Subject: Battery spraying drone for small farms

Hello,

We run a spraying service for smallholders with terraced plots and orchards that a tractor can't reach. We want our own battery-powered crop-spraying multicopter, and expect to need 200 a year.

Each flight should carry 10 litres (10 kg) of liquid, spray it out within 7.5 minutes, and last 0.13 hours (7.8 minutes) on one charge. It should cover a 4 m swath from about 1 m above the crop. Ready to fly but without liquid, it should weigh 14.5 kg. Our permit allows 30 kg at take-off, and no more.

Two people take it out in a small van. Packed, it must stand in a space 1,350 mm by 1,200 mm and 1,150 mm high. Setting it up, packing it away, refilling and changing batteries all happen at the field edge, so none of that may need tools. Batteries are charged off the aircraft. The supply is 44.4 V nominal, and our chargers take 22.2 V or 44.4 V lithium packs.

The work is wet and dirty. Pesticide and liquid fertiliser get everywhere, and crews rinse the machine with a low-pressure hose each evening. It gets knocked about: someone will lean on whatever sticks out furthest until the empty machine starts to tip, and that must not bend it. The crew also needs one obvious way to make the whole machine dead before they reach near the propellers.

We repair our own machines, so the electronics should be reachable without taking the whole aircraft apart.

We aim for a production cost of 3,800 euros, batteries included. At our volume we would rather not pay for much special tooling. How and where it is made is up to you.

Regards,
Field operations

# The design

## What 10 litres and a small van demand

I estimate 16.0 kg without liquid, above the 14.5 kg asked, so I size everything for 26 kg at take-off and check the hover at the 30 kg limit. Four cases govern:

- hover at 26 kg for 7.8 minutes
- full thrust of one arm, 108 N
- a push on the boom's end that tips the empty craft: 157 N × 330 / (1,403 − 330) = 48 N
- the packed space of 1,350 × 1,200 × 1,150 mm

## Lift that still fits in the van

| Choice | Alternatives | Why they lose |
|---|---|---|
| Eight 20-inch rotors, in pairs on four arms | Four 30-inch rotors | One-piece 762 mm blades on the same folded arms make 1,246 mm each way; the space is 1,200 wide |
| | Eight single rotors on eight arms | They fit on the same circle of 700 mm radius and hover more efficiently, but double the hinges and block the battery drawers |
| Arms that fold down | Fixed arms | 1,498 mm across the blades |
| Boom halves that fold up 120° | 90° | The end nozzles would point outward and make 1,356 mm |
| Packs as drawers in the body | Packs strapped on the deck | Their plugs would lie in the spray |
| Aluminium tube, phenolic laminate | Carbon | Carbon arm tubes would save only about 0.2 kg in all; the cost aim decides |

Packed, the craft is 1,196 mm along the boom, about 1,066 mm across the blades and 1,030 mm high. The blades are first set crosswise to their arms.

## Eight drives and their supply

The eight rotors carry 25 kg at a mean 5,200 rpm and 0.9 N m each. At 30 kg the torque is 0.9 × 30 / 25 = 1.08 N m, only 2% under the motor's rated 1.1, so a bench run must show that the motor bears it. Full thrust is about 44 kg at 1.55 N m. At 0.05 N m per ampere that is 31 A, under the motor's 32 A peak and the controller's 40 A.

Hover at 26 kg takes about 114 A: 8 × 0.936 N m × 555 rad/s / 0.82 / 44.4 V. Held for 0.13 h, this uses 14.8 Ah of the packs' 16 Ah. In real work the tank empties, and about 10 Ah should do.

Two 22.2 V packs in series give 44.4 V. A 200 A fuse and one arming plug lie in the link between them. Full power draws 8 × 31 = 248 A: a 150 A fuse would carry 1.65 times its rating and might last only seconds, while this one carries 1.24 times. With the plug pulled, the board and every socket it feeds are dead.

## A fold that carries the thrust

A 4 mm pin lies 10 mm below the arm's axis, so thrust presses the butt faces above it together. The moment at the hinge is 108 N × 0.423 m = 46 N m. Over a lever of about 23 mm the pin takes 2 kN, even with no help from the collar. Its bending stress is then about 1,000 N × 4.55 mm / 6.28 mm³ = 720 MPa. A soft stainless pin would bend, so it is a hardened dowel.

A threaded collar closes over the hinge and seats on a 5° cone without play. It beats a side latch because it wraps the joint and can't be lost. It runs back nine turns to a stop. The folded arm rests at 69° on an acetal stop, clear of the leg.

The arm tube is 30 × 1.5 mm. Beyond its spigot it sees 108 × 353 / 912 = 42 MPa, far below the 276 MPa yield of 6061-T6. Two split clamps 50 mm apart hold each arm root between the plates.

## A boom that people lean on

The boom's middle tube is 16 × 2 mm, its folding halves 16 × 1 mm. The weakest section is the 7 mm hose hole, 85 mm from the middle, where 48 N at the tip gives 45 N m and a nominal 273 MPa. 6061 would be at its yield, so the boom is 7075-T6, which yields near 500 MPa. Each fold has one spacer as its stop both ways, and a sprung plunger locks it spread and folded.

## Liquid in, liquid out

The tank hangs between the legs, under the rotors' centre, so the balance hardly changes as it empties. Its floor slopes to a central outlet. The filler's lip stands 6 mm above the tank's inner roof.

Four 110-01 nozzles pass about 1.5 l/min at 2.8 bar, which empties 10 litres in 6.7 minutes. The pump gives 1.5 l/min at 3 bar. Hoses run inside the boom, and a 4 mm hose bends round each fold.

## Tools only where pieces repeat

| Pieces | Material | Process at 200 craft a year |
|---|---|---|
| Plates, hatch, panels, doors, tray | phenolic laminate | routed; flat outlines, no tooling |
| Pack slides, fold stops | acetal | routed |
| Arm roots, knuckles, collars, leg sockets | 6061-T6 | turned; roots and knuckles also milled |
| Arm clamps, boom knuckles | 6061-T6 | milled |
| Cheeks of the boom's folds | 6061-T6 | laser-cut |
| Posts, arm tubes, rails | 6061-T6 | sawn, drilled in jigs |
| Legs, skid | 6061-T6 tube | bent |
| Boom tubes | 7075-T6 tube | sawn, drilled |
| Motor mount halves, 1,600 a year | A380 | die-cast; two equal halves need one die, with 2° of draft |
| Tee halves 4,800, saddles 4,000 a year | PA6-GF30 | injection-moulded; one mould each |
| Tank | HDPE | rotomoulded; a cheap mould suits 200 |

Motors, propellers, controllers, packs, pump, nozzles, latches, plungers and connectors are bought.

## Leads, hoses and the compass

Six leads run through each arm and cross the hinge in rounded nylon bushes. The compass stands on a mast near the fuse. The main positive lead doubles back over the fuse so that the two currents' fields largely cancel; this needs a flight test.

## From skid to arming plug

1. Join the skid, legs and rails; add the tray with its pump, and the boom.
2. Fit the bottom plate with its posts, docks and tank, and lower it onto the legs.
3. Close the speed controllers' bullets with silicone before their mounts are shut, then screw the arms to the bottom plate.
4. Fit the coated board and the modules, close their plugs and the fuse's cover with silicone, then fit the deck, panels, hatch and mast.
5. Fit the propellers, slide in the packs, and put in the arming plug last.

Each plate is screwed to its own half of the arm clamps, so the deck comes off while the arms stay on. At each fill the crew turns two latches a pack. The front pack's door passes 10 mm above the filler cap.

## Against the brief

The changes named below aren't in the model yet and hold up its release: the contactor with its switch beyond the blades, the seals of the pack docks and arming socket, caps for the accessory socket and the spare pump lead's plug, an outlet cap and board standoffs without brass, harder stop spacers and pivot screws in the boom's folds, and a strap or clip for the folded arms.

| Target | Verdict |
|---|---|
| 10 litres, 10 kg | Likely: about 10.5 litres to the tank's roof, by estimate; the first moulding has to be measured, as shrinkage can take the spare 5% |
| Sprayed out in 7.5 min | 6.7 min on paper; to be tested, as the pump has no reserve at this rate |
| 0.13 h of flight | To be tested; 14.8 of 16 Ah even if the tank stayed full |
| 4 m swath from 1 m | To be tested; the fans span 2.76 + 2 × 1.43 = 5.6 m in still air |
| 14.5 kg without liquid | Missed: about 16.0 kg by estimate; I know no cheap way to save 1.5 kg, so the buyer must say whether 16 kg, with the contactor named below on top, will do |
| 30 kg at take-off | Met: about 26 kg |
| Packed space | Met: 1,196 × 1,066 × 1,030 mm |
| No tools in the field | Met: collars, plungers, latches and cap work by hand; each spare pack needs its own door and latches |
| Supply and chargers | Met: 44.4 V from two 22.2 V packs, charged off the craft |
| Leaning on the boom | Missed: the tube holds at 273 MPa nominal, but the fold's stop takes 48 × 837 / 21 = 1,900 N and, like the bonded joints, needs a load test. Before that, its 6061 spacer and the A2 pivot screw must give way to hardened stainless steel: 950 N × 6.55 mm / 19.5 mm³ = 320 MPa bends the spacer, which yields at 276, and the screw sees about 500 MPa against 450 |
| One way to make it dead | Missed in part: the arming plug does it, but it sits on the deck, so the hand reaches in through the 482 mm gap between two blade circles. A contactor with precharge in the packs' link must be opened by a switch at the boom's outer end; it adds weight and has no place yet in a body only 40 mm high inside, and how to keep it from opening in flight has to be worked out |
| Rinsing and chemicals | Missed: the pack docks and the arming socket have no seals, so wet fertiliser can bridge their live contacts; to be tested once that is cured. The 12 V accessory socket and the spare pump lead's plug need caps, and the brass outlet cap and board standoffs must become stainless steel, as ammonia in fertiliser can crack brass |
| Repair access | Met: hatch and removable deck; ten screws open a motor mount to its two speed controllers |
| 3,800 euros | Not costed; stock tube, routed laminate and few tools serve it, but parts, labour, the die and the three moulds have to be priced before release |

Of these weak spots I accept the first; the second needs a test, the third and fourth a cure:

- Paired rotors hover less efficiently than eight spread out.
- A blown fuse drops the craft, and full power still overloads the 200 A fuse and the 180 A plugs. Before the first flight both must be shown to hold 250 A for a minute in the warm, closed body, and the fuse to melt at 400 A within the seconds that leads and plugs bear.
- Nothing clips the folded arms; they rest by their weight, and in the van a jolt of about 161 / 391 = 0.4 g outward swings one off its stop. A strap or clip that closes by hand must hold them.
- The battery doors have no seals and the finger notches are open, so the body sheds and drains water but isn't watertight. So that wet fertiliser can't bridge 44.4 V, the board is coated once its sockets are soldered in, and neutral-cure silicone closes every 44.4 V joint that stays together in the field, from the board's plugs and the fuse's cover to the speed controllers' bullets. A coated board is harder to repair, and the silicone has to be cut away first. The pack docks and the arming socket are parted in the field: how to seal them, the docks round floating contacts, has to be worked out.

design.py (build123d, millimetres) builds the pieces and their assembly, and ends with product, the parts list, where each made piece names the folder of its shop programs. Its other words: bodies: what moves as one, the first standing still; joins: how the copies of a body hold; joints: a tree, each at 0 in the pose drawn; stops: copies that meet at the end of a range; cables: drawn only; order: each copy with the way it comes from, and how far; show: about six seconds of the product at work; carries: the load of its use; yearly: how many are made in a year; spec: the ratings, loads, sizes and flows of such a product; drives: what moves each axis; tools: tool points with their payload; balances: it walks, flies, swims or balances. Part 1 of 4:

FILE: design.py
"""Crop sprayer with four folding arms, eight coaxial rotors, a 10 litre tank and a folding boom."""

import functools
import math

from build123d import *


ARM_Z, BODY_HALF, BODY_GAP, PLATE_T, PANEL_T = 498, 205, 40, 3, 2
FLOOR_Z, ROOF_Z = ARM_Z - BODY_GAP / 2, ARM_Z + BODY_GAP / 2
BELLY_Z, DECK_Z = FLOOR_Z - PLATE_T, ROOF_Z + PLATE_T
SIDE_HALF, EAR_FROM, EAR_TO, EAR_HALF, PLATE_R = 135, 240, 260, 32, 4
M3_CLEAR, M3_SINK, M4_CLOSE, M4_CLEAR = 3.4, 6.8, 4.3, 4.5
POST, POST_ALONG, POST_OUT, POST_PITCH, POST_TAP = 10, 122, 197, 16, 6
PANEL_HALF, PANEL_H = 132, 39.6
HATCH, HATCH_CHAMFER, HATCH_SCREW = (208, 240), 30, (92, 71)
OPENING, OPENING_R = (168, 124), 12  # under the hatch
SEAL_W, SEAL_T, SEAL_SET, SEAL_SPACER_D, PRESS_NUT_HOLE = 14, 3, 2, 6, 4.2  # foam seals, squeezed by a third
STRAP_X, STRAP_Y, STRAP_SPAN, STRAP_W, STRAP_T, STRAP_SLOT = 43, -88, 72, 20, 1.5, (21, 3.2)
RIG_ROW, RIG_PITCH, RIG_COUNT, RIG_DEEP = 150, 50, 4, 2
DECK_SOCKETS, ARMING_AT, XT90, XT60, XT30, DECK_RISE = [(118, 51), (118, -19)], (118, -53), (10.5, 21), (16, 8.2), (10.2, 5.2), 12
HEAVY, HEAVY_PITCH = (16, 30), 14  # the main circuit's connectors, with 10 mm contacts
LAMP_Y, LAMP, AUX_Y, AUX_Z = -88, (30, 24, 12), -33, 6
GROMMET_HOLE, MAST_LEAD, PUMP_LEAD, AERIAL_LEAD = 9, (137, 72), (-175, -105), (-125, -15)
DRAIN_AT, DRAIN_D = (70, 20), 5

# The packs are drawers behind the front and back panels
PACK, PACK_Y, PACK_NOSE, PACK_R, PACK_SCREWS = (222, 124, 34), 140.5, (8, 3.5), 3, (200, 16)
GRIP, GRIP_X, GRIP_WALL, NOTCH, NOTCH_R = (45, 18, 15), 65, 4, (50, 27), 8
SLIDE_L, SLIDE_Y, SLIDE_WEB, SLIDE_T, SLIDE_PLAY, SLIDE_FLARE, SLIDE_WINDOW, SLIDE_SCREWS, SLIDE_TAP = 110, 135, 6, 15, 0.2, (8, 1.5), (64, 20), 84, 9
DOOR_HALF, DOOR_SLOT, LATCH_X, LATCH, LATCH_PITCH, LATCH_SHAFT, PAWL_L, PAWL_T = 140, 6.5, 133, (10, 31, 10), 23, 5, 13, 3
DOCK_L, DOCK_SCREW, DOCK_PLAY = 12, 8, 0.3
DOCK_Y, DOOR_Y, SLIDE_X = PACK_Y - (PACK[1] + DOCK_L) / 2, PACK_Y + PACK[1] / 2, PACK[0] / 2 + SLIDE_PLAY + SLIDE_WEB

# Electronics between the plates
BOARD, BOARD_R, BOARD_HOLES, BOARD_LIFT = (120, 116, 2), 3, (36, 100), 10
BOARD_Z = FLOOR_Z + BOARD_LIFT
FUSE, FUSE_AT, FUSE_SCREW, PEDESTAL, PEDESTAL_SCREW, INSERT_L = (22, 64, 22), (160, -2), 20, (24, 38), 10, 6
PLUS_PAST, PLUS_OVER, MAST_LEAD_DIP = 30, 4, 6  # the main plus lead turns past the fuse and lies over it; the mast's lead dips under it
ARM_SOCKET_Y, AUX_SOCKET_Y, SOCKET_PROUD = (47, 30), 14.5, 2
# Each kind of socket on the board: its size, its length and its plug's
SOCKETS = {"Main": (HEAVY, 25, 12), "Arm": (XT60, 17, 10), "Auxiliary": (XT30, 13, 8)}
# Its pins: how far from the board's edge, how far the plus pin lies to the left of the middle, looking out, and their holes
SOCKET_PINS = {"Main": (17, HEAVY_PITCH / 2, 6.5), "Arm": (13.5, 3.6, 2.7), "Auxiliary": (12, -2.5, 1.9)}
CONTROLLER, CONTROLLER_PAD, PAD_R = (54, 40, 16), (50, 36, 3), 3
MODULE, RECEIVER_AT, PUMP_DRIVER_AT, POWER_MODULE_AT = (44, 26, 13), (-168, 10), (-168, -45), (-168, 55)

ARM_ANGLES, ROTOR_R, ARM_D, ARM_WALL = (45, 135, 225, 315), 700, 30, 1.5
CLAMP_AT, CLAMP_W, CLAMP_T, CLAMP_BOLT, CLAMP_SLIT, CLAMP_R = (205, 255), 62, 10, 25, 0.5, 2
CLAMP_TAP, PINCH_AT = 11, 18.5
ROOT_FROM, FLANGE_T, COLLAR_D, COLLAR_L = 196, 3, 36, 49
# The hinge inside the collar
FOLD_AT, FOLD_DROP, FOLD_PIN, FOLD_PIN_L, LUG, HEEL = 277, 10, 4, 18, 4, 2.4
TONGUE_W, FORK_W, SWING_DEPTH, SWING_RISE, FORK_R = 8, 8.2, 7.5, 7, 2
SEAT_D, SEAT_ANGLE, SEAT_DRAW, NOSE_D, KNUCKLE_D = 33, 5, 1, 30.6, 30.4  # the collar draws up on a cone, short of the flange
COLLAR_BORE, COLLAR_RELIEF, COLLAR_PLAIN, COLLAR_THREAD, COLLAR_PITCH, COLLAR_TURNS, THREAD_FROM, KNURL = 30.8, 33.4, 19, 33, 2, 9, 24, (20, 45)
COLLAR_FROM, COLLAR_RUN = EAR_TO + FLANGE_T + SEAT_DRAW, COLLAR_TURNS * COLLAR_PITCH
WAY_D, WAY_RISE, WAY_L, ROOT_BORE, KNUCKLE_BORE = 13, 2, 12, 22, 20
SPIGOT_D, SPIGOT_L, TUBE_FROM, TUBE_PIN_AT, TUBE_PIN = 26.7, 35, 312, 330, 3
ORING_D, ORING_CORD, ORING_GROOVE, ORING_AT = 30, 1.5, 2, 267  # squeezed 17% by the collar, which it keeps from shaking loose
ARM_FOLD, STOP_T, STOP_LAND, STOP_SLOPE, STOP_HALF, STOP_HORN = 69, 6, 1, 30, 6, 10  # the folded arm lies on a stop under the plate, clear of the leg

# Motor mount: two equal halves
POD_OUTLINE, POD_R, POD_H, POD_WALL, POD_DRAFT = [(40, 15), (22, 37), (-18, 37), (-50, 25)], 10, 18, 2.5, 2
POD_BOLTS, POD_BOSS = [(29.5, 20), (-33, 26)], 8
NECK_FROM, NECK_TO, NECK_HALF, NECK_SLIT, NECK_EAR = -93, -50, 26, 0.5, 3
NECK_BOLTS, NECK_BOLT_Y, NECK_BOSS_H, BAND_W, BAND_R = (-59, -73, -87), 21, 9, 4, 19.5
PEG_X, PEG_D, PEG_HOLE, LEAD_X, LEAD_HOLE = -73, 4, 4.2, -37, 12
# The speed controller is screwed with its heat plate flat on a pad of the casting
ESC, ESC_X, ESC_PAD, ESC_SCREW, ESC_BOSS, ESC_EAR, ESC_TAP = (52, 28, 11), 5, 1, 19, (7, 6), (8, 1.5), 5.5
ESC_Z = POD_H - POD_WALL - ESC_PAD
BULLET, BULLET_IN, BULLET_PITCH, BULLET_DROP = (5, 8), 7, 5.2, 8
BULLETS = [("Plus bullet", 4)] + [("Bullet", 3.5)] * 4  # plus, three phases and minus; the plus one is thicker, so that the supply can't be crossed

# Motors and propellers
MOTOR_PCD, BASE_D, BASE_T, BELL_D, BELL_Z, BELL_TOP, HUB_Z, BOSS_D = 25, 38, 5, 58, 7, 25, 38, 24
SHAFT_D, BEARING, BEARING_Z, STEM_D, CORE_D, CORE_Z, CORE_H, SLOTS, MAGNETS = 6, (13, 5), (2, 19), 18, 50, 10, 12, 24, 28
PROP_HUB, PROP_HUB_T, PROP_BORE, PROP_PITCH, WASHER_D, WASHER_T = 26, 4.5, 4, 12, 22, 2
# Radius, chord, thickness, slope of the chord, height of its middle: 20 x 8 inches, coned so that the blade's own pull carries its lift
BLADE = [(8, 20, 4.2, 0, 1.6), (18, 23, 4.6, 0.04, 1.6), (32, 30, 4.7, 0.26, 1.8), (50, 41, 4.3, 0.42, 2.2), (75, 48, 3.9, 0.39, 2.8), (105, 48, 3.5, 0.31, 3.6),
         (140, 44, 3.1, 0.23, 4.5), (175, 38, 2.7, 0.19, 5.4), (205, 32, 2.3, 0.16, 6.2), (230, 25, 1.9, 0.14, 6.9), (245, 18, 1.6, 0.13, 7.3), (254, 10, 1.4, 0.13, 7.5)]
FOIL, BLADE_LAND, CAMBER = [(0, 0), (0.1, 0.7), (0.32, 1), (0.6, 0.75), (0.85, 0.33), (1, 0)], 0.4, 0.7
UPPER_BLADES, LOWER_BLADES = (152, 57, 88, 50), (13, 70, 91, 66)

# Landing gear
TUBE_D, GEAR_WALL, LIGHT_WALL = 16, 1.5, 1
LEG_XY, LEG_SPLAY, LEG_BEND, SOCKET_FLOOR, SOCKET_BOLT, SOCKET_PCD, PILOT_D = 164, 35, 64, 4, 23, 32, 12
RING_Z, RING_HALF, RING_CHAMFER, RING_BEND, RING_GAP = 15, 330, 115, 160, 2
LEG_R, FOOT_R = LEG_XY * math.sqrt(2), (RING_HALF - RING_CHAMFER / 2) * math.sqrt(2)
KNEE_Z = RING_Z + (FOOT_R - LEG_R) / math.tan(math.radians(LEG_SPLAY))
SLEEVE_D, SLEEVE_BORE, SLEEVE_L, SLEEVE_ARC, SLEEVE_RIBS, SLEEVE_GROOVE = 30, 15.6, 112, 40, 7, (3, 2)
TEE_WALL, TEE_RUN, TEE_BRANCH, TEE_BOLT, TEE_SEAT, TEE_BOSS, TEE_BOSS_H, TEE_SLIT = 2, 24, 34, 24, 11, 9, 10.2, 0.4
RAIL_Z, TRAY_RAIL_X = 271, 116
SADDLE, SADDLE_H, SADDLE_PITCH, SADDLE_SLIT, SADDLE_FLANGE, SADDLE_WALL, SADDLE_BOSS = 30, 10, 22, 0.5, 2.5, 1.8, 7.6
TRAY, TRAY_Y, TRAY_NOTCH = (262, 100), 20, 26
TRAY_Z = RAIL_Z + SADDLE_H

BOOM_X, BOOM_Z, BOOM_WALL, BOOM_FEED, BOOM_FEED_D, BOOM_FEED_SLOPE = 72, RAIL_Z - 2 * SADDLE_H, 2, 85, 7, 45
FOLD_CHEEK, FOLD_CHEEK_T, END_CHEEK, CHEEK_R, NOZZLES = (458, 598), 2.5, (1302, 1403), 2, (516, 1382)
BOOM_PIVOT, PIVOT_RISE, PIVOT_D, BOOM_FOLD, BOOM_OUTER = 566, 10, 5, 120, (596, 1340)
# The knuckle between the cheeks; its stop and its lock are placed from the pivot
KNUCKLE_END, KNUCKLE_NECK, KNUCKLE_W, KNUCKLE_R, TOOTH_R, KNUCKLE_FILLET, SHIM = 54, 24, 18.8, 24, 33, 5.5, (15, 5.3, 0.5)
KNUCKLE_WAY, HOSE_SLOT, HOSE_MOUTH, KNUCKLE_SCREW, BUSH_FLANGE = 10, 11, -5, 42, 1
BOOM_STOP, LOCK_AT, LOCK_PIN, LOCK_DEEP, LOCK_REACH, LOCK_STROKE, LOCK_THREAD, LOCK_PITCH = (21, -21), (18, -4), 5, 4.6, 4.5, 5, 8, 0.75
SPACER_D, SPACER_L = 6, 2 * SADDLE_H
BLOCK, BLOCK_PORT, PORT_DEPTH, NOZZLE_THREAD, NOZZLE_STEM, NOZZLE_DEPTH = (20, 32, 25), 6, 8, 10, 10, 11.5

# Tank, from its top: height, width, depth, corner radius
TANK_Z, TANK_WALL = 461, 3
TANK_ROWS = [(-165, 68, 68, 20), (-101, 300, 300, 24), (-55, 304, 304, 24), (-25, 304, 304, 24), (0, 302, 302, 24)]
TANK_TOP_R, TANK_KNEE_R, GROOVE_AT, GROOVE_W, GROOVE_DEEP, GROOVE_TOP = 10, 16, 63, 36, 5, -25
TANK_BLEND, TANK_FIELD, TANK_PANEL, PANEL_Z, PANEL_DEEP, INSERT_Z = 3, (180, 180), (78, 54), -52, 2, -40
SPOUT_D, SPOUT_FROM, SPOUT_TO, FILLER_Y, FILLER_D, FILLER_Z, FILLER_R, FILLER_MOUTH, FILLER_L = (36, 24), (-135, -56), -28.5, -262, 56, (-42, -15), 6, 34, 18
OUTLET_D, OUTLET_L, OUTLET_PITCH, OUTLET_MOUTH, TANK_BOLTS, RIVET_NUT_D, RIVET_FLANGE = 18, 13, 1.5, 14, (116, 270), 6, 1.5
CAP_D, CAP_H, CAP_TOP, CAP_PITCH, GASKET_T, GASKET_SET = 64, 16, 2.5, 3, 2, 1.6
VENT_AT, VENT_D = (0, 115), 10  # on top, so that the air over the spout's mouth can leave
PUMP_AT, PUMP_D, PUMP_FEET, PUMP_DROP, PUMP_PORT = (-52, 0), 48, (60, 40), 39, (35, -92)
PUMP_Z, PUMP_SOCKET, LEAD_PLUG, SPARE_PLUG_AT = TRAY_Z - SPACER_L - PUMP_DROP, (8, -127), (7, 4, 18), (-160, -78, 400)
STRAINER_AT, STRAINER_H, HOSE_TEE_D, HOSE_TEE_LUG = (BOOM_X, -125, 150), 86, 13, (-11, 11)

# Mast
MAST_AT, MAST_D, MAST_SEAT, MAST_L, PUCK_D, PUCK_H = (150, 58), 6, 12, 140, 64, 12
# The compass's heading is keyed from deck to receiver: a pin, a set screw in a dimple, a pin, and two screws that fit one way only
MAST_PIN, MAST_PIN_L, MAST_PIN_AT, DIMPLE, DISH_PIN_Z, PUCK_SCREW_R, PUCK_SCREW_ANGLES = 2, 6, 8, (3.1, 0.8), -6, 10.5, (60, 270)

LOW = (Align.CENTER, Align.CENTER, Align.MIN)
HIGH = (Align.CENTER, Align.CENTER, Align.MAX)
CORNERS = [(1, 1), (-1, 1), (-1, -1), (1, -1)]
CUT = Mode.SUBTRACT


def cone(d):
    """Height of a 118 degree drill point over a step of d in diameter."""
    return d / 2 / math.tan(math.radians(59))


def seat_length(d):
    """How far the collar's cone runs until it is d across."""
    return (SEAT_D - d) / 2 / math.tan(math.radians(SEAT_ANGLE))


# Turned pieces: outside and inside as (diameter, z), both with z rising
ROOT_L, ROOT_NECK, ROOT_SEAT, ROOT_FLOOR = FOLD_AT + LUG - ROOT_FROM, EAR_TO - ROOT_FROM, COLLAR_FROM - ROOT_FROM, FOLD_AT - WAY_L - ROOT_FROM
ROOT = ([(ARM_D - 1, 0), (ARM_D, 0.5), (ARM_D, ROOT_NECK), (COLLAR_D, ROOT_NECK), (COLLAR_D, ROOT_NECK + FLANGE_T), (SEAT_D, ROOT_NECK + FLANGE_T), (SEAT_D, ROOT_SEAT),
         (NOSE_D, ROOT_SEAT + seat_length(NOSE_D)), (NOSE_D, ROOT_L - 0.5), (NOSE_D - 1, ROOT_L)],
        [(ROOT_BORE + 2, 0), (ROOT_BORE, 1), (ROOT_BORE, ROOT_FLOOR), (0, ROOT_FLOOR), (0, ROOT_L)])
THREAD_L = TUBE_FROM - FOLD_AT + LUG
ARM_KNUCKLE = ([(KNUCKLE_D - 1, 0), (KNUCKLE_D, 0.5), (KNUCKLE_D, THREAD_FROM), (COLLAR_THREAD, THREAD_FROM + (COLLAR_THREAD - KNUCKLE_D) / 2), (COLLAR_THREAD, THREAD_L - 1),
                (COLLAR_THREAD - 2, THREAD_L), (SPIGOT_D, THREAD_L), (SPIGOT_D, THREAD_L + SPIGOT_L - 1), (SPIGOT_D - 1, THREAD_L + SPIGOT_L)],
               [(0, 0), (0, LUG + WAY_L), (KNUCKLE_BORE, LUG + WAY_L), (KNUCKLE_BORE, THREAD_L + SPIGOT_L - 1), (KNUCKLE_BORE + 2, THREAD_L + SPIGOT_L)])
# Unscrewed, the collar's lip meets the start of the knuckle's thread, with five turns still engaged
COLLAR_LIP = FOLD_AT - LUG + THREAD_FROM + (COLLAR_BORE - KNUCKLE_D) / 2 - COLLAR_RUN - COLLAR_FROM
COLLAR = ([(COLLAR_D - 0.8, 0), (COLLAR_D, 0.4), (COLLAR_D, COLLAR_L - 0.8), (COLLAR_D - 1.6, COLLAR_L)],
          [(SEAT_D, 0), (COLLAR_BORE, seat_length(COLLAR_BORE)), (COLLAR_BORE, COLLAR_LIP), (COLLAR_RELIEF, COLLAR_LIP), (COLLAR_RELIEF, COLLAR_PLAIN),
           (COLLAR_THREAD, COLLAR_PLAIN), (COLLAR_THREAD, COLLAR_L)])
LEG_SOCKET = ([(21, -32), (22, -31.5), (22, -15), (25, -5), (40, -5), (40, 0), (PILOT_D - 0.2, 0), (PILOT_D - 0.2, 2), (PILOT_D - 1.2, 2.5)],
              [(TUBE_D + 1.2, -32), (TUBE_D + 0.2, -31.5), (TUBE_D + 0.2, -SOCKET_FLOOR), (8, -SOCKET_FLOOR), (8, 2.5)])
JOINER_D = TUBE_D - 2 * GEAR_WALL - 0.3
JOINER = ([(JOINER_D - 1, -25), (JOINER_D, -24), (JOINER_D, -RING_GAP / 2), (TUBE_D, -RING_GAP / 2), (TUBE_D, RING_GAP / 2), (JOINER_D, RING_GAP / 2), (JOINER_D, 24),
           (JOINER_D - 1, 25)], [(9, -25), (9, 25)])
SPACER = ([(SPACER_D, 0), (SPACER_D, SPACER_L)], [(3.2, 0), (3.2, SPACER_L)])
TANK_SPACER_L = BELLY_Z - TANK_Z - RIVET_FLANGE
TANK_SPACER = ([(10, 0), (10, TANK_SPACER_L)], [(M4_CLOSE, 0), (M4_CLOSE, TANK_SPACER_L)])
FILLER_CAP = ([(CAP_D - 1, CAP_TOP - CAP_H), (CAP_D, CAP_TOP - CAP_H + 0.5), (CAP_D, CAP_TOP - 1.5), (CAP_D - 3, CAP_TOP)],
              [(FILLER_D, CAP_TOP - CAP_H), (FILLER_D, -5), (FILLER_D + 0.6, -5), (FILLER_D + 0.6, 0), (0, 0), (0, CAP_TOP)])
# Both necks are spin-welded to the tank, whose outside lies at z = 0
FILLER_NECK = ([(FILLER_MOUTH - 1.2, -TANK_WALL), (FILLER_MOUTH - 0.2, 0.5 - TANK_WALL), (FILLER_MOUTH - 0.2, 0), (FILLER_D - 3, 0), (FILLER_D, 1.5), (FILLER_D, FILLER_L - 2.8),
                (FILLER_D - 3.6, FILLER_L - 1), (FILLER_D - 3.6, FILLER_L)],
               [(28, -TANK_WALL), (28, 2), (44, 8), (44, FILLER_L)])
OUTLET_NECK = ([(OUTLET_MOUTH - 1.2, -TANK_WALL), (OUTLET_MOUTH - 0.2, 0.5 - TANK_WALL), (OUTLET_MOUTH - 0.2, 0), (26, 0), (26, 2), (OUTLET_D, 2), (OUTLET_D, OUTLET_L - 0.8),
                (OUTLET_D - 1.6, OUTLET_L)],
               [(9, -TANK_WALL), (9, OUTLET_L)])
OUTLET_CAP = ([(21, -NOZZLE_STEM), (22, 0.5 - NOZZLE_STEM), (22, 8.5), (21, 9)],
              [(NOZZLE_THREAD, -NOZZLE_STEM), (NOZZLE_THREAD, 0), (OUTLET_D + 0.4, 0), (OUTLET_D + 0.4, 3), (OUTLET_D, 3), (OUTLET_D, 9)])
MAST_FOOT = ([(20, 0), (20, 3), (14, 6), (12, 25), (10, 26)], [(4, 0), (4, MAST_SEAT), (MAST_D + 0.1, MAST_SEAT + cone(MAST_D + 0.1 - 4)), (MAST_D + 0.1, 26)])
MAST_SCREW_Z, MAST_ROD_Z = 20, MAST_FOOT[1][2][1]
MAST_DISH = ([(9, -10), (10, -9.5), (10, -2), (12, -1), (30, -1), (30, 1)], [(MAST_D + 0.1, -10), (MAST_D + 0.1, -2), (3, -2 + cone(MAST_D + 0.1 - 3)), (3, 1)])
DISH_Z = MAST_L - MAST_DISH[1][1][1]  # above the rod's lower end


def half_section(outside, inside=None):
    inside = inside or [(0, outside[0][1]), (0, outside[-1][1])]
    with BuildSketch(Plane.XZ) as section:
        Polygon(*[(d / 2, z) for d, z in outside + inside[::-1]], align=None)
    return section.sketch


def turned(outside, inside=None):
    with BuildPart() as part:
        revolve(half_section(outside, inside), Axis.Z)
    return part.part


def tube_section(d, wall, plane=Plane.XY):
    with BuildSketch(plane) as section:
        Circle(d / 2)
        Circle(d / 2 - wall, mode=CUT)
    return section.sketch


def on_arm(angle, along, across=0):
    """Plan position of a point on the arm at that angle."""
    point = Vector(along, across).rotate(Axis.Z, angle)
    return point.X, point.Y


def square(x, y):
    return [(sx * x, sy * y) for sx, sy in CORNERS]


def grid(pitches):
    return square(pitches[0] / 2, pitches[1] / 2)


CLAMP_BOLTS = [on_arm(a, u, v) for a in ARM_ANGLES for u in CLAMP_AT for v in (-CLAMP_BOLT, CLAMP_BOLT)]
EDGE_POSTS = square(POST_ALONG, POST_OUT) + square(POST_OUT, POST_ALONG)
SOCKET_SCREWS = [(SOCKET_PCD / 2 * math.cos(math.radians(a)), SOCKET_PCD / 2 * math.sin(math.radians(a))) for a in ARM_ANGLES]
LEG_SCREWS = [on_arm(a, LEG_R + u, v) for a in ARM_ANGLES for u, v in SOCKET_SCREWS]
TRAY_SADDLES = [(x, TRAY_Y + y) for x, y in square(TRAY_RAIL_X, (TRAY[1] - SADDLE) / 2)]
HATCH_NUTS = [(side * HATCH_SCREW[0], 0) for side in (-1, 1)] + [(0, side * HATCH_SCREW[1]) for side in (-1, 1)]
HATCH_SCREWS = square(*HATCH_SCREW) + HATCH_NUTS
SLIDE_BOLTS = [(x, y + end * SLIDE_SCREWS / 2) for x, y in square(SLIDE_X - SLIDE_WEB / 2, SLIDE_Y) for end in (-1, 1)]
FLOOR_SCREWS = square(DOCK_SCREW, DOCK_Y) + [(x, y + side * half) for (x, y), half in ((FUSE_AT, FUSE_SCREW), (ARMING_AT, PEDESTAL_SCREW)) for side in (-1, 1)]
RIG_LINE = [(k - (RIG_COUNT - 1) / 2) * RIG_PITCH for k in range(RIG_COUNT)]
RIG_HOLES = [(-RIG_ROW, y) for y in RIG_LINE] + [(x, side * RIG_ROW) for x in RIG_LINE for side in (-1, 1)]
PUCK_SCREWS = [on_arm(a, PUCK_SCREW_R) for a in PUCK_SCREW_ANGLES]
SADDLE_BOLTS = grid((SADDLE_PITCH, SADDLE_PITCH))
PUMP_BOLTS = [(PUMP_AT[0] + x, PUMP_AT[1] + y) for x, y in grid(PUMP_FEET)]
HOSE_TEE_BOLT = (BOOM_X + HOSE_TEE_LUG[0], TRAY_Y + HOSE_TEE_LUG[1])
# The board's sockets: kind, edge (+x or -x) and y. One for each speed controller; the small ones feed power module, pump driver and deck sockets
MAIN_SOCKET = ("Main", 1, 0)
ARM_SOCKETS = [("Arm", sx, sy * y) for sx, sy in CORNERS for y in ARM_SOCKET_Y]
AUX_SOCKETS = [("Auxiliary", -1, y) for y in (AUX_SOCKET_Y, 0, -AUX_SOCKET_Y)]
BOARD_SOCKETS, PLUS, MINUS = [MAIN_SOCKET] + ARM_SOCKETS + AUX_SOCKETS, 1, -1


def pole(kind, side, y, sign):
    """Plan position of a socket's plus or minus pin, for the board's copper and for the leads alike."""
    back, left, _ = SOCKET_PINS[kind]
    return side * (BOARD[0] / 2 - back), y + side * sign * left


# ---------------------------------------------------------------- body

def body_outline():
    with BuildSketch() as outline:
        points = []
        for a in ARM_ANGLES:
            points += [on_arm(a - 45, BODY_HALF, SIDE_HALF), on_arm(a, EAR_FROM, -EAR_HALF), on_arm(a, EAR_TO, -EAR_HALF),
                       on_arm(a, EAR_TO, EAR_HALF), on_arm(a, EAR_FROM, EAR_HALF), on_arm(a + 45, BODY_HALF, -SIDE_HALF)]
        Polygon(*points, align=None)
        fillet(outline.vertices(), PLATE_R)
        with Locations(*CLAMP_BOLTS):
            Circle(M4_CLEAR / 2, mode=CUT)
        with Locations(*EDGE_POSTS, *square(*HATCH_SCREW)):
            Circle(M3_CLEAR / 2, mode=CUT)
    return outline.sketch


def make_top_plate():
    with BuildPart() as plate:
        extrude(body_outline(), PLATE_T)
        with BuildSketch():
            RectangleRounded(*OPENING, OPENING_R)
            with Locations(*DECK_SOCKETS):
                RectangleRounded(XT90[0] + 0.4, XT90[1] + 0.4, 2)
            with Locations(ARMING_AT):
                RectangleRounded(HEAVY[0] + 0.8, HEAVY[1] + 0.8, 2)
            with Locations(MAST_LEAD, AERIAL_LEAD):
                Circle(GROMMET_HOLE / 2)
            with Locations(*HATCH_NUTS):
                Circle(PRESS_NUT_HOLE / 2)
            with Locations(MAST_AT):
                Circle(M4_CLEAR / 2)
                with Locations((0, MAST_PIN_AT)):
                    Circle((MAST_PIN + 0.05) / 2)
        extrude(amount=PLATE_T, mode=CUT)
        with Locations(*[(x, y, PLATE_T) for x, y in RIG_HOLES]):
            Hole(M3_CLEAR / 2, RIG_DEEP)  # blind, so that no spray gets in, until one is drilled through for an accessory
    return plate.part


def make_bottom_plate():
    with BuildPart() as plate:
        extrude(body_outline(), PLATE_T)
        with BuildSketch():
            with Locations(*LEG_SCREWS, *FLOOR_SCREWS, *SLIDE_BOLTS, *grid(BOARD_HOLES)):
                Circle(M3_CLEAR / 2)
            with Locations(*grid(TANK_BOLTS)):
                Circle(M4_CLEAR / 2)
            with Locations(*square(LEG_XY, LEG_XY)):
                Circle(PILOT_D / 2)
            with Locations(PUMP_LEAD):
                Circle(GROMMET_HOLE / 2)
            with Locations(*square(*DRAIN_AT)):
                Circle(DRAIN_D / 2)
            with Locations(*square(GRIP_X, BODY_HALF)):
                RectangleRounded(NOTCH[0], 2 * NOTCH[1], NOTCH_R)  # the fingers reach the packs' grips through these
        extrude(amount=PLATE_T, mode=CUT)
    return plate.part


def make_hatch():
    with BuildPart() as hatch:
        with BuildSketch() as outline:
            Rectangle(*HATCH)
            chamfer(outline.vertices(), HATCH_CHAMFER)
            fillet(outline.vertices(), 2 * PLATE_R)
            with Locations(*HATCH_SCREWS):
                Circle(M3_CLEAR / 2, mode=CUT)
            with Locations(*[(side * STRAP_X + end * STRAP_SPAN / 2, STRAP_Y) for side, end in CORNERS]):
                SlotOverall(*STRAP_SLOT, rotation=90, mode=CUT)
        extrude(amount=PANEL_T)
    return hatch.part


def make_hatch_seal():
    """Round the deck's opening; the straps' slots lie outside it"""
    with BuildPart() as seal:
        with BuildSketch():
            RectangleRounded(OPENING[0] + 2 * SEAL_W, OPENING[1] + 2 * SEAL_W, PLATE_R)
            RectangleRounded(*OPENING, OPENING_R, mode=CUT)
            with Locations(*HATCH_SCREWS):
                Circle(SEAL_SPACER_D / 2, mode=CUT)
        extrude(amount=SEAL_T)
    return seal.part


def make_arming_seal():
    """Between the arming socket's pedestal and the deck"""
    with BuildPart() as seal:
        with BuildSketch():
            RectangleRounded(*PEDESTAL, PAD_R)
            RectangleRounded(*HEAVY, 2, mode=CUT)
        extrude(amount=SEAL_T)
    return seal.part


def panel_outline():
    with BuildSketch() as outline:
        RectangleRounded(2 * PANEL_HALF, PANEL_H, CHEEK_R)
        with GridLocations(2 * POST_ALONG, POST_PITCH, 2, 2):
            Circle(M3_CLEAR / 2, mode=CUT)
    return outline.sketch


def make_side_panel():
    with BuildPart() as panel:
        extrude(panel_outline(), PANEL_T)
    return panel.part


def make_lamp_panel():
    with BuildPart() as panel:
        extrude(panel_outline(), PANEL_T)
        with BuildSketch():
            with Locations((-LAMP_Y, 0)):
                Circle(GROMMET_HOLE / 2)
            with Locations((-AUX_Y, AUX_Z)):
                RectangleRounded(XT60[0] + 0.4, XT60[1] + 0.4, 2)
        extrude(amount=PANEL_T, mode=CUT)
    return panel.part


def make_pack_door():
    """Front or back panel: it is screwed to its pack and comes out with it. A latch slides into each end."""
    with BuildPart() as door:
        with BuildSketch():
            RectangleRounded(2 * DOOR_HALF, PANEL_H, CHEEK_R)
            with Locations(*grid(PACK_SCREWS), *square(LATCH_X, LATCH_PITCH / 2)):
                Circle(M3_CLEAR / 2, mode=CUT)
            with GridLocations(2 * DOOR_HALF, 0, 2, 1):
                SlotCenterToCenter(2 * (DOOR_HALF - LATCH_X), DOOR_SLOT, mode=CUT)
        extrude(amount=PANEL_T)
    return door.part


SLIDE_GROOVE = PACK[2] + 2 * SLIDE_PLAY
# Half of the groove, flared at both ends
SLIDE_FLANK = [(-SLIDE_L / 2, SLIDE_GROOVE / 2 + SLIDE_FLARE[1]), (SLIDE_FLARE[0] - SLIDE_L / 2, SLIDE_GROOVE / 2),
               (SLIDE_L / 2 - SLIDE_FLARE[0], SLIDE_GROOVE / 2), (SLIDE_L / 2, SLIDE_GROOVE / 2 + SLIDE_FLARE[1])]


def make_pack_slide():
    """Channel for one side of a pack: x runs along it, y is up, z points to the pack"""
    with BuildPart() as slide:
        with BuildSketch():
            Rectangle(SLIDE_L, BODY_GAP)
            RectangleRounded(*SLIDE_WINDOW, NOTCH_R, mode=CUT)
        extrude(amount=SLIDE_T)
        with BuildSketch(Plane.XY.offset(SLIDE_WEB)):
            Polygon(*[(x, -y) for x, y in SLIDE_FLANK], *SLIDE_FLANK[::-1], align=None)
        extrude(amount=SLIDE_T, mode=CUT)
        with Locations(*[Pos(end * SLIDE_SCREWS / 2, -BODY_GAP / 2, SLIDE_WEB / 2) * Rot(90, 0, 0) for end in (-1, 1)]):
            add(tapped_hole(3, 0.5, SLIDE_TAP), mode=CUT)
    return slide.part


def make_post():
    """Edge spacer between the plates, tapped for them and for a panel."""
    with BuildPart() as post:
        Box(POST, POST, BODY_GAP)
        for turn in (0, 180):
            with Locations(Rot(turn, 0, 0) * Pos(0, 0, BODY_GAP / 2)):
                add(tapped_hole(3, 0.5, POST_TAP), mode=CUT)
        with Locations((0, 0, POST_PITCH / 2), (0, 0, -POST_PITCH / 2)):
            Cylinder(1.5, POST, rotation=(90, 0, 0), mode=CUT)
    return post.part


def tapped_hole(d, pitch, depth, spare=3):
    """A blind thread down from z = 0, over a core hole that is some pitches deeper."""
    core, floor = d - pitch, -depth - spare * pitch
    return turned([(0.01, floor - cone(core)), (core, floor), (core, -depth), (d, -depth), (d, 0)])


def make_controller_pad():
    with BuildPart() as pad:
        with BuildSketch():
            RectangleRounded(*CONTROLLER_PAD[:2], PAD_R)
        extrude(amount=CONTROLLER_PAD[2])
    return pad.part


def make_distribution_board():
    with BuildPart() as board:
        with BuildSketch():
            RectangleRounded(*BOARD[:2], BOARD_R)
            with Locations(*grid(BOARD_HOLES)):
                Circle(1.6, mode=CUT)
            for kind, side, y in BOARD_SOCKETS:
                with Locations(pole(kind, side, y, PLUS), pole(kind, side, y, MINUS)):
                    Circle(SOCKET_PINS[kind][2] / 2, mode=CUT)
        extrude(amount=BOARD[2])
    return board.part


def make_mast_foot():
    with BuildPart() as foot:
        revolve(half_section(*MAST_FOOT), Axis.Z)
        with Locations((0, 0, MAST_SCREW_Z)):
            Cylinder(1.5, 10, rotation=(0, 90, 0), align=LOW, mode=CUT)
        with Locations((0, MAST_PIN_AT, 0)):
            Cylinder((MAST_PIN - 0.02) / 2, MAST_SEAT, align=LOW, mode=CUT)
    return foot.part


def make_mast_rod():
    with BuildPart() as rod:
        Cylinder(MAST_D / 2, MAST_L, align=LOW)
        with Locations(Pos(MAST_D / 2, 0, MAST_SCREW_Z - MAST_ROD_Z) * Rot(0, 90, 0)):
            add(turned([(0.01, -DIMPLE[1] - cone(DIMPLE[0])), (DIMPLE[0], -DIMPLE[1]), (DIMPLE[0], 0)]), mode=CUT)
        with Locations((0, 0, DISH_Z + DISH_PIN_Z)):
            Cylinder((MAST_PIN + 0.05) / 2, 2 * MAST_D, rotation=(0, 90, 0), mode=CUT)
    return rod.part


def make_mast_dish():
    with BuildPart() as dish:
        revolve(half_section(*MAST_DISH), Axis.Z)
        with Locations((0, 0, DISH_PIN_Z)):
            Cylinder((MAST_PIN - 0.02) / 2, MAST_D, rotation=(0, 90, 0), align=LOW, mode=CUT)
        with Locations(*PUCK_SCREWS):
            Cylinder(M3_CLEAR / 2, MAST_D, mode=CUT)
    return dish.part


# ---------------------------------------------------------------- arms

def make_arm_clamp():
    """Half of a split clamp; the arm runs along z through the origin. Two pinch screws close it, and each plate is screwed to its own half."""
    with BuildPart() as clamp:
        with BuildSketch() as outline:
            with Locations((0, CLAMP_SLIT / 2)):
                Rectangle(CLAMP_W, (BODY_GAP - CLAMP_SLIT) / 2, align=(Align.CENTER, Align.MIN))
            fillet(outline.vertices(), CLAMP_R)
            Circle(ARM_D / 2, mode=CUT)
        extrude(amount=CLAMP_T / 2, both=True)
        top = Pos(0, BODY_GAP / 2) * Rot(-90, 0, 0)
        with Locations(top):
            Hole((FOLD_PIN + 0.1) / 2, BODY_GAP / 2)
            with GridLocations(2 * CLAMP_BOLT, 0, 2, 1):
                add(tapped_hole(4, 0.7, CLAMP_TAP), mode=CUT)
        with Locations(top * Pos(PINCH_AT, 0)):
            CounterSinkHole(M3_CLEAR / 2, M3_SINK / 2, BODY_GAP / 2, 90)
        with Locations(Pos(-PINCH_AT, CLAMP_SLIT / 2) * Rot(90, 0, 0)):
            add(tapped_hole(3, 0.5, CLAMP_TAP), mode=CUT)
    return clamp.part


# Where the folded arm's collar meets the stop, from the outer clamp
STOP_DROP = ARM_Z - FOLD_DROP - (BELLY_Z - STOP_T + STOP_LAND)
STOP_NOSE = FOLD_AT - CLAMP_AT[1] + (STOP_DROP * math.cos(math.radians(ARM_FOLD)) - (COLLAR_D / 2 - FOLD_DROP)) / math.sin(math.radians(ARM_FOLD))


def make_fold_stop():
    """Buffer under the plate's ear, on the outer clamp's screws; x runs outward"""
    radius, rise = COLLAR_D / 2, STOP_T - STOP_LAND
    with BuildPart() as stop:
        with BuildSketch() as outline:
            side = [(-STOP_HALF, -CLAMP_W / 2), (STOP_HALF, -CLAMP_W / 2), (STOP_NOSE + CLAMP_R, -STOP_HORN - CLAMP_R)]
            Polygon(*side, *[(x, -y) for x, y in side[::-1]], align=None)
            fillet(outline.vertices(), CLAMP_R)
            with Locations((LEG_R - CLAMP_AT[1], 0)):
                Circle(LEG_SOCKET[0][4][0] / 2 + 0.5, mode=CUT)
            with Locations((STOP_NOSE + radius, 0)):
                Circle(radius, mode=CUT)
            with GridLocations(0, 2 * CLAMP_BOLT, 1, 2):
                Circle(M4_CLOSE / 2, mode=CUT)
        extrude(amount=STOP_T)
        with Locations((STOP_NOSE + radius, 0, STOP_LAND)):
            Cone(radius, radius + rise * math.tan(math.radians(STOP_SLOPE)), rise, align=LOW, mode=CUT)
    return stop.part


def make_arm_root():
    """Fixed half of the fold: clamped spigot, flange, cone and two lugs. z runs outward, y is up."""
    butt = ROOT_L - LUG
    with BuildPart() as root:
        revolve(half_section(*ROOT), Axis.Z)
        extrude(tube_section(COLLAR_D, (COLLAR_D - ORING_D) / 2, Plane.XY.offset(ORING_AT - ROOT_FROM)), ORING_GROOVE / 2, both=True, mode=CUT)
        with Locations((0, LUG - FOLD_DROP, butt)):
            Box(COLLAR_D, COLLAR_D, LUG, align=(Align.CENTER, Align.MIN, Align.MIN), mode=CUT)
        with BuildSketch(Plane.XY.offset(butt - SWING_DEPTH)):
            with Locations((0, SWING_RISE - FOLD_DROP)):
                RectangleRounded(FORK_W, COLLAR_D / 2, FORK_R, align=(Align.CENTER, Align.MAX))
        extrude(amount=SWING_DEPTH + LUG, mode=CUT)
        with Locations((0, WAY_RISE, ROOT_FLOOR)):
            Cylinder(WAY_D / 2, WAY_L, align=LOW, mode=CUT)
        with Locations((0, -FOLD_DROP, butt)):
            Cylinder((FOLD_PIN - 0.02) / 2, COLLAR_D, rotation=(0, 90, 0), mode=CUT)
        with Locations((0, 0, CLAMP_AT[0] - ROOT_FROM)):
            Cylinder((FOLD_PIN - 0.02) / 2, ARM_D, rotation=(90, 0, 0), align=LOW, mode=CUT)
    return root.part


def make_arm_knuckle():
    """Folding half: tongue, thread for the collar, and the spigot that the tube is bonded on."""
    with BuildPart() as knuckle:
        revolve(half_section(*ARM_KNUCKLE), Axis.Z)
        with Locations((0, LUG - FOLD_DROP, 0)):
            Box(COLLAR_D, COLLAR_D, LUG, align=(Align.CENTER, Align.MIN, Align.MIN), mode=CUT)
        with BuildSketch():
            with Locations(*[(side * (TONGUE_W + COLLAR_D / 2) / 2, SWING_RISE - FOLD_DROP) for side in (-1, 1)]):
                RectangleRounded(COLLAR_D / 2, COLLAR_D / 2, FORK_R, align=(Align.CENTER, Align.MAX))
        extrude(amount=LUG + SWING_DEPTH, mode=CUT)
        chamfer(knuckle.faces().sort_by(Axis.Z)[0].edges().sort_by(Axis.Y)[-1], HEEL)  # so the heel swings under the leads
        with Locations((0, WAY_RISE, LUG)):
            Cylinder(WAY_D / 2, WAY_L, align=LOW, mode=CUT)
        with Locations((0, -FOLD_DROP, LUG)):
            Cylinder((FOLD_PIN + 0.1) / 2, COLLAR_D, rotation=(0, 90, 0), mode=CUT)
        with Locations((0, 0, TUBE_PIN_AT - FOLD_AT + LUG)):
            Cylinder((TUBE_PIN - 0.02) / 2, ARM_D, rotation=(90, 0, 0), align=LOW, mode=CUT)
    return knuckle.part


def make_lock_collar():
    """Knurled for the hand over its thread"""
    with BuildPart() as collar:
        revolve(half_section(*COLLAR), Axis.Z)
    return collar.part


ARM_TUBE_L = ROTOR_R + NECK_TO - TUBE_FROM


def make_arm_tube():
    with BuildPart() as tube:
        extrude(tube_section(ARM_D, ARM_WALL), ARM_TUBE_L)
        with Locations((0, 0, TUBE_PIN_AT - TUBE_FROM)):
            Cylinder((TUBE_PIN + 0.1) / 2, ARM_D, rotation=(90, 0, 0), align=LOW, mode=CUT)
        with Locations((0, 0, ROTOR_R + PEG_X - TUBE_FROM)):
            Cylinder(PEG_HOLE / 2, 2 * ARM_D, rotation=(90, 0, 0), mode=CUT)
    return tube.part


def pod_outline(inset=0):
    with BuildSketch() as outline:
        Polygon(*POD_OUTLINE, *[(x, -y) for x, y in POD_OUTLINE[::-1]], align=None)
        fillet(outline.vertices(), POD_R)
        if inset:
            offset(amount=-inset)
    return outline.sketch


# Each half is tapped on its +y side and has clearance holes on its -y side: (x, y, height of the boss)
MOUNT_BOLTS = [(x, y, POD_H) for x, y in POD_BOLTS] + [(x, NECK_BOLT_Y, NECK_BOSS_H) for x in NECK_BOLTS]
MOTOR_BOLTS = [(MOTOR_PCD / 2 * math.cos(math.radians(a)), MOTOR_PCD / 2 * math.sin(math.radians(a))) for a in ARM_ANGLES]
ESC_BOLTS = [(ESC_X, side * ESC_SCREW) for side in (-1, 1)]
MOUNT_TAP = 8


@functools.cache
def mount_outside():
    """The mount's half as a solid, with its face to the other half at z = 0."""
    with BuildPart() as neck:
        with Locations((NECK_FROM, 0, 0)):
            Cylinder(ARM_D / 2 + POD_WALL, NECK_TO - NECK_FROM + 2 * POD_WALL, rotation=(0, 90, 0), align=LOW)
        with BuildSketch():
            with Locations((NECK_FROM, 0)):
                RectangleRounded(NECK_TO - NECK_FROM + 2 * POD_R, 2 * NECK_HALF, 4, align=(Align.MIN, Align.CENTER))
        extrude(amount=NECK_EAR, taper=POD_DRAFT)
        with Locations(*[(x, side * NECK_BOLT_Y) for x in NECK_BOLTS for side in (-1, 1)]):
            Cone(POD_BOSS / 2 + 0.3, POD_BOSS / 2 - 0.2, NECK_BOSS_H, align=LOW)
        for x in NECK_BOLTS:
            add(neck_band(x))
        with BuildSketch():
            with Locations((NECK_FROM + 0.1, 0)):
                Rectangle(4 * ARM_D, 4 * ARM_D, align=(Align.MIN, Align.CENTER))
        extrude(amount=ARM_D, taper=POD_DRAFT, mode=Mode.INTERSECT)
    with BuildPart() as pod:
        extrude(pod_outline(), POD_H, taper=POD_DRAFT)
        fillet(pod.faces().sort_by(Axis.Z)[-1].edges(), 1)
        add(neck.part)
    return pod.part


def neck_band(x):
    with BuildPart() as band:
        with BuildSketch():
            with Locations((x, 0)):
                Rectangle(BAND_W, 2 * NECK_BOLT_Y)
        extrude(amount=ARM_D, taper=POD_DRAFT)
        with Locations((x, 0, 0)):
            Cylinder(BAND_R, ARM_D, rotation=(0, 90, 0), mode=Mode.INTERSECT)
    return band.part


@functools.cache
def mount_casting():
    with BuildPart() as room:
        extrude(pod_outline(POD_WALL), POD_H - POD_WALL, taper=POD_DRAFT + 0.5)
        fillet(room.faces().sort_by(Axis.Z)[-1].edges(), 1.2)
        with Locations(*[(x, side * y) for x, y in POD_BOLTS for side in (-1, 1)]):
            Cone(POD_BOSS / 2 - 0.3, POD_BOSS / 2 + 0.5, POD_H, align=LOW, mode=CUT)
        with BuildSketch(Plane.XY.offset(POD_H - POD_WALL)):
            with Locations((ESC_X, 0)):
                RectangleRounded(*ESC[:2], 2)
        extrude(amount=-ESC_PAD, taper=6, mode=CUT)
        with Locations(*[(x, y, ESC_Z - ESC_BOSS[1]) for x, y in ESC_BOLTS]):
            Cone(ESC_BOSS[0] / 2, ESC_BOSS[0] / 2 + 0.4, ESC_BOSS[1] + ESC_PAD, align=LOW, mode=CUT)
    with BuildPart() as mount:
        add(mount_outside())
        add(room.part, mode=CUT)
        with Locations((NECK_TO, 0, 0)):
            Cylinder(ARM_D / 2, 2 * ARM_D, rotation=(0, 90, 0), align=HIGH, mode=CUT)
            Cylinder(ARM_D / 2 - 2, 2 * POD_R, rotation=(0, 90, 0), mode=CUT)
            Box(2 * ARM_D, 4 * ARM_D, NECK_SLIT / 2, align=(Align.MAX, Align.CENTER, Align.MIN), mode=CUT)
        with Locations((PEG_X, 0, ARM_D / 2 - ARM_WALL)):
            Cone(PEG_D / 2 - 0.2, PEG_D / 2, ARM_WALL + 0.3, align=LOW)
        with Locations((LEAD_X, 0, POD_H)):
            Cone(LEAD_HOLE / 2 + 0.25, LEAD_HOLE / 2, POD_WALL + 1, align=HIGH, mode=CUT)
    return mount.part


def make_motor_mount():
    with BuildPart() as mount:
        add(mount_casting())
        with Locations(*[(x, -y) for x, y, _ in MOUNT_BOLTS]):
            Cylinder(M3_CLEAR / 2, POD_H, align=LOW, mode=CUT)
        with Locations(*[Pos(x, y, ESC_Z) * Rot(180, 0, 0) for x, y in MOTOR_BOLTS]):
            CounterSinkHole(M3_CLEAR / 2, M3_SINK / 2, POD_H - ESC_Z, 90)
        with Locations(*[Pos(x, y, ESC_Z - ESC_BOSS[1]) * Rot(180, 0, 0) for x, y in ESC_BOLTS]):
            add(tapped_hole(3, 0.5, ESC_TAP, 2), mode=CUT)
        with Locations(*[(x, NECK_BOLT_Y) for x in NECK_BOLTS]):
            Cylinder(1.5, NECK_BOSS_H, align=LOW, mode=CUT)
        with Locations(*[Pos(x, y) * Rot(180, 0, 0) for x, y in POD_BOLTS]):
            add(tapped_hole(3, 0.5, MOUNT_TAP), mode=CUT)
    return mount.part


def blade_section(radius, chord, thickness, slope, height, hand):
    """Aerofoil across the blade, with a land at both edges; the leading edge is the higher one."""
    def face(side, share):
        return [(hand * chord * (0.5 - s), height + slope * chord * (0.5 - s) + side * (BLADE_LAND / 2 + share * (thickness - BLADE_LAND) * f)) for s, f in FOIL]
    back, belly = face(1, CAMBER), face(-1, 1 - CAMBER)
    with BuildSketch(Plane.YZ.offset(radius)) as section:
        with BuildLine():
            Spline(*back)
            Line(back[-1], belly[-1])
            Spline(*belly[::-1])
            Line(belly[0], back[0])
        make_face()
    return section.sketch


def hub_holes():
    with BuildSketch() as holes:
        Circle(PROP_BORE / 2)
        with GridLocations(0, PROP_PITCH, 1, 2):
            Circle(3.2 / 2)
    return holes.sketch


def propeller(hand):
    """Bought: carbon-epoxy, balanced by its maker."""
    with BuildPart() as blade:
        loft([blade_section(*row, hand) for row in BLADE])
    with BuildPart() as part:
        Cylinder(PROP_HUB / 2, PROP_HUB_T, align=LOW)
        with PolarLocations(0, 2):
            add(blade.part)
        extrude(hub_holes(), PROP_HUB_T, mode=CUT)
    return part.part


def make_propeller_ccw():
    return propeller(1)


def make_propeller_cw():
    return propeller(-1)


def make_propeller_washer():
    with BuildPart() as washer:
        Cylinder(WASHER_D / 2, WASHER_T, align=LOW)
        extrude(hub_holes(), WASHER_T, mode=CUT)
    return washer.part


# ---------------------------------------------------------------- landing gear

def make_leg_socket():
    with BuildPart() as socket:
        revolve(half_section(*LEG_SOCKET), Axis.Z)
        with Locations(*SOCKET_SCREWS):
            Cylinder(1.5, 5, align=HIGH, mode=CUT)
        with Locations((0, 0, -SOCKET_BOLT)):
            Cylinder(M3_CLEAR / 2, 2 * TUBE_D, rotation=(90, 0, 0), mode=CUT)
    return socket.part


LEG_TOP = BELLY_Z - SOCKET_FLOOR
LEG_UP = Vector(0, 0, 1).rotate(Axis.Y, -LEG_SPLAY)
FOOT_WAY = Vector(1, 0, 0).rotate(Axis.Y, -LEG_SPLAY)
LEG_FOOT = Vector(FOOT_R - LEG_R, 0, RING_Z - LEG_TOP)


def leg_holes(hand):
    """Centre and direction of the bolts at the socket, the rail and the foot."""
    return [(Vector(0, 0, SOCKET_FLOOR - SOCKET_BOLT), Vector(0, 1, 0)), (Vector(0, 0, RAIL_Z - LEG_TOP), Vector(1, hand, 0).normalized()), (LEG_FOOT + LEG_UP * TEE_BOLT, FOOT_WAY)]


def bent_tube(points, radius, holes):
    with BuildPart() as tube:
        with BuildLine() as path:
            FilletPolyline(*points, radius=radius)
        sweep(tube_section(TUBE_D, GEAR_WALL, Plane(points[0], z_dir=Vector(points[1]) - Vector(points[0]))), path.wire())
        with Locations(*[Plane(at, z_dir=way) for at, way in holes]):
            Cylinder(M3_CLEAR / 2, 2 * TUBE_D, mode=CUT)
    return tube.part


LEG_PATH = [Vector(0, 0, 0), Vector(0, 0, KNEE_Z - LEG_TOP), LEG_FOOT + LEG_UP * TEE_SEAT]


def make_left_leg():
    return bent_tube(LEG_PATH, LEG_BEND, leg_holes(1))


def make_right_leg():
    return bent_tube(LEG_PATH, LEG_BEND, leg_holes(-1))


RING_FLAT = RING_HALF - RING_CHAMFER
RING_PATH = [Vector(RING_GAP / 2, -RING_HALF), Vector(RING_FLAT, -RING_HALF), Vector(RING_HALF, -RING_FLAT), Vector(RING_HALF, RING_FLAT), Vector(RING_FLAT, RING_HALF),
             Vector(RING_GAP / 2, RING_HALF)]
RING_HOLES = [(Vector(*on_arm(a, FOOT_R)), FOOT_WAY.rotate(Axis.Z, a)) for a in (-45, 45)]


def make_ring_half():
    return bent_tube(RING_PATH, RING_BEND, RING_HOLES)


def make_ring_joiner():
    """Joins the ring's halves under a sleeve"""
    with BuildPart() as joiner:
        revolve(half_section(*JOINER), Axis.Z)
    return joiner.part

@functools.cache
def tee_outside():
    radius = TUBE_D / 2 + TEE_WALL
    with BuildPart() as tee:
        Cylinder(radius, 2 * TEE_RUN, rotation=(0, 90, 0))
        with Locations((0, 2, 0)):
            Cylinder(radius - 0.1, 2 * TEE_BRANCH, rotation=(-90, 0, 0), align=LOW)
        with Locations((0, 0), (0, TEE_BOLT)):
            Cone(TEE_BOSS / 2 + 0.4, TEE_BOSS / 2, TEE_BOSS_H, align=LOW)
        with BuildSketch(Plane.XY.offset(TEE_SLIT / 2)):
            with Locations((0, TEE_BRANCH)):
                Rectangle(TEE_RUN, 2 * TEE_BRANCH, align=(Align.CENTER, Align.MAX))
        extrude(amount=TUBE_D, taper=1.5, mode=Mode.INTERSECT)
    return tee.part


def make_tee_half():
    """Half of a tee: one tube runs through along x, the other ends in the branch along y."""
    with BuildPart() as tee:
        add(tee_outside())
        Cylinder(TUBE_D / 2, 2 * TEE_RUN, rotation=(0, 90, 0), mode=CUT)
        Cylinder(TUBE_D / 2, 2 * TEE_BRANCH, rotation=(-90, 0, 0), align=LOW, mode=CUT)
        with Locations((0, 0), (0, TEE_BOLT)):
            Cylinder(M3_CLEAR / 2, TEE_BOSS_H, align=LOW, mode=CUT)
    return tee.part


@functools.cache
def saddle_outside():
    with BuildPart() as saddle:
        Cylinder(TUBE_D / 2 + SADDLE_WALL, 2 * SADDLE, rotation=(0, 90, 0))
        Box(2 * SADDLE, 2 * SADDLE, SADDLE_FLANGE, align=LOW)
        with Locations(*SADDLE_BOLTS):
            Cone(SADDLE_BOSS / 2, SADDLE_BOSS / 2 - 0.3, SADDLE_H, align=LOW)
        with BuildSketch(Plane.XY.offset(SADDLE_SLIT / 2)):
            RectangleRounded(SADDLE, SADDLE, 3)
        extrude(amount=TUBE_D, taper=1, mode=Mode.INTERSECT)
    return saddle.part


def make_saddle():
    """Half of a clamp for a tube along x."""
    with BuildPart() as saddle:
        add(saddle_outside())
        Cylinder(TUBE_D / 2, 2 * SADDLE, rotation=(0, 90, 0), mode=CUT)
        with Locations(*SADDLE_BOLTS):
            Cone(M3_CLEAR / 2 + 0.15, M3_CLEAR / 2, SADDLE_H, align=LOW, mode=CUT)
    return saddle.part


RAIL_HALF, RAIL_BOLT = LEG_XY - TEE_SEAT, LEG_XY - TEE_BOLT


def make_cross_rail():
    with BuildPart() as rail:
        extrude(tube_section(TUBE_D, LIGHT_WALL, Plane.YZ), RAIL_HALF, both=True)
        with GridLocations(2 * RAIL_BOLT, 0, 2, 1):
            Cylinder(M3_CLEAR / 2, 2 * TUBE_D, rotation=(90, 0, 0), mode=CUT)
        with GridLocations(2 * TRAY_RAIL_X, 0, 2, 1):
            Cylinder(M3_CLEAR / 2, 2 * TUBE_D, mode=CUT)
    return rail.part


def make_tray_rail():
    with BuildPart() as rail:
        extrude(tube_section(TUBE_D, LIGHT_WALL, Plane.YZ), RAIL_HALF, both=True)
        with GridLocations(2 * RAIL_BOLT, 0, 2, 1):
            Cylinder(M3_CLEAR / 2, 2 * TUBE_D, mode=CUT)
    return rail.part


def make_tray():
    with BuildPart() as tray:
        with BuildSketch() as outline:
            with Locations((0, TRAY_Y)):
                Rectangle(*TRAY)
            with Locations((0, -TRAY[1] / 2)):
                SlotCenterToCenter(TRAY[1], TRAY_NOTCH, rotation=90, mode=CUT)
            fillet(outline.vertices().filter_by(lambda corner: abs(corner.Y) > 1), 3)
            with Locations(*[(x + u, y + v) for x, y in TRAY_SADDLES for u, v in SADDLE_BOLTS], *PUMP_BOLTS, HOSE_TEE_BOLT):
                Circle(M3_CLEAR / 2, mode=CUT)
        extrude(amount=PANEL_T)
    return tray.part


def make_spacer():
    with BuildPart() as spacer:
        revolve(half_section(*SPACER), Axis.Z)
    return spacer.part


# ---------------------------------------------------------------- boom

BOOM_MIDDLE_HALF, HEAD_AT, KNUCKLE_SOCKET, KNUCKLE_SEAT = FOLD_CHEEK[0] + SADDLE, FOLD_CHEEK[0] + SADDLE / 2, TUBE_D + 0.2, BOOM_OUTER[0] - BOOM_PIVOT
FOLD_GRIP, BOLT_RISE, STOP_BOLT = SPACER_L + 2 * FOLD_CHEEK_T, SADDLE_PITCH / 2, (BOOM_PIVOT + BOOM_STOP[0], PIVOT_RISE + BOOM_STOP[1])
# One spacer stops the knuckle both ways: spread under its belly, folded on the tooth of its tail. The lock's pin has a hole for each
TOOTH_ANGLE = math.degrees(math.atan2(BOOM_STOP[1], BOOM_STOP[0]) - math.asin(SPACER_D / 2 / math.hypot(*BOOM_STOP))) - BOOM_FOLD
LOCK_HOLES = [(x, y + PIVOT_RISE) for x, y in (on_arm(-turn, *LOCK_AT) for turn in (0, BOOM_FOLD))]
BOOM_FEEDS = [Pos(side * BOOM_FEED, 0, (TUBE_D - BOOM_WALL) / 2) * Rot(0, side * (BOOM_FEED_SLOPE - 90), 0) for side in (-1, 1)]


def make_middle_boom():
    with BuildPart() as tube:
        extrude(tube_section(TUBE_D, BOOM_WALL, Plane.YZ), BOOM_MIDDLE_HALF, both=True)
        with Locations(*BOOM_FEEDS):
            Cylinder(BOOM_FEED_D / 2, TUBE_D - 2, mode=CUT)  # the hoses run inside
        with GridLocations(2 * HEAD_AT, 0, 2, 1):
            Cylinder(M3_CLEAR / 2, TUBE_D, align=LOW, mode=CUT)  # for the heads' set screws
    return tube.part


def make_outer_boom():
    with BuildPart() as tube:
        extrude(tube_section(TUBE_D, LIGHT_WALL, Plane.YZ), BOOM_OUTER[1] - BOOM_OUTER[0])
        with Locations((KNUCKLE_SCREW - KNUCKLE_SEAT, 0, 0)):
            Cylinder(M3_CLEAR / 2, TUBE_D, rotation=(-90, 0, 0), align=LOW, mode=CUT)  # a set screw enters here and keeps the nozzle upright
    return tube.part


def bracket_bolts(span, nozzle):
    """Along the boom and up from it: four bolts through the head or the saddles, two through the nozzle block."""
    return [(span[0] + SADDLE / 2 + u, v) for u, v in SADDLE_BOLTS] + [(nozzle + side * BOLT_RISE, -BOLT_RISE) for side in (-1, 1)]


def cheek_outline(span, bolts):
    with BuildSketch() as outline:
        RectangleRounded(span[1] - span[0], SADDLE, CHEEK_R, align=(Align.MIN, Align.CENTER))
        with Locations(*[(s - span[0], z) for s, z in bolts]):
            Circle(M3_CLEAR / 2, mode=CUT)
    return outline.sketch


def make_boom_head():
    """Bonded and keyed on the end of the middle tube, which runs along x; it carries the fold's cheeks."""
    with BuildPart() as head:
        Box(SADDLE, SADDLE, SPACER_L)
        Cylinder(KNUCKLE_SOCKET / 2, SADDLE, rotation=(0, 90, 0), mode=CUT)
        with Locations(*SADDLE_BOLTS):
            Cylinder(M3_CLEAR / 2, SPACER_L, mode=CUT)
        Cylinder(1.5, SADDLE, rotation=(-90, 0, 0), align=LOW, mode=CUT)
    return head.part


def cheek_blank():
    with BuildPart() as cheek:
        extrude(cheek_outline(FOLD_CHEEK, bracket_bolts(FOLD_CHEEK, NOZZLES[0]) + [STOP_BOLT]), FOLD_CHEEK_T)
    return cheek.part


def make_fold_cheek():
    with BuildPart() as cheek:
        add(cheek_blank())
        with Locations((BOOM_PIVOT - FOLD_CHEEK[0], PIVOT_RISE)):
            Cylinder((PIVOT_D + 0.02) / 2, FOLD_CHEEK_T, align=LOW, mode=CUT)
    return cheek.part
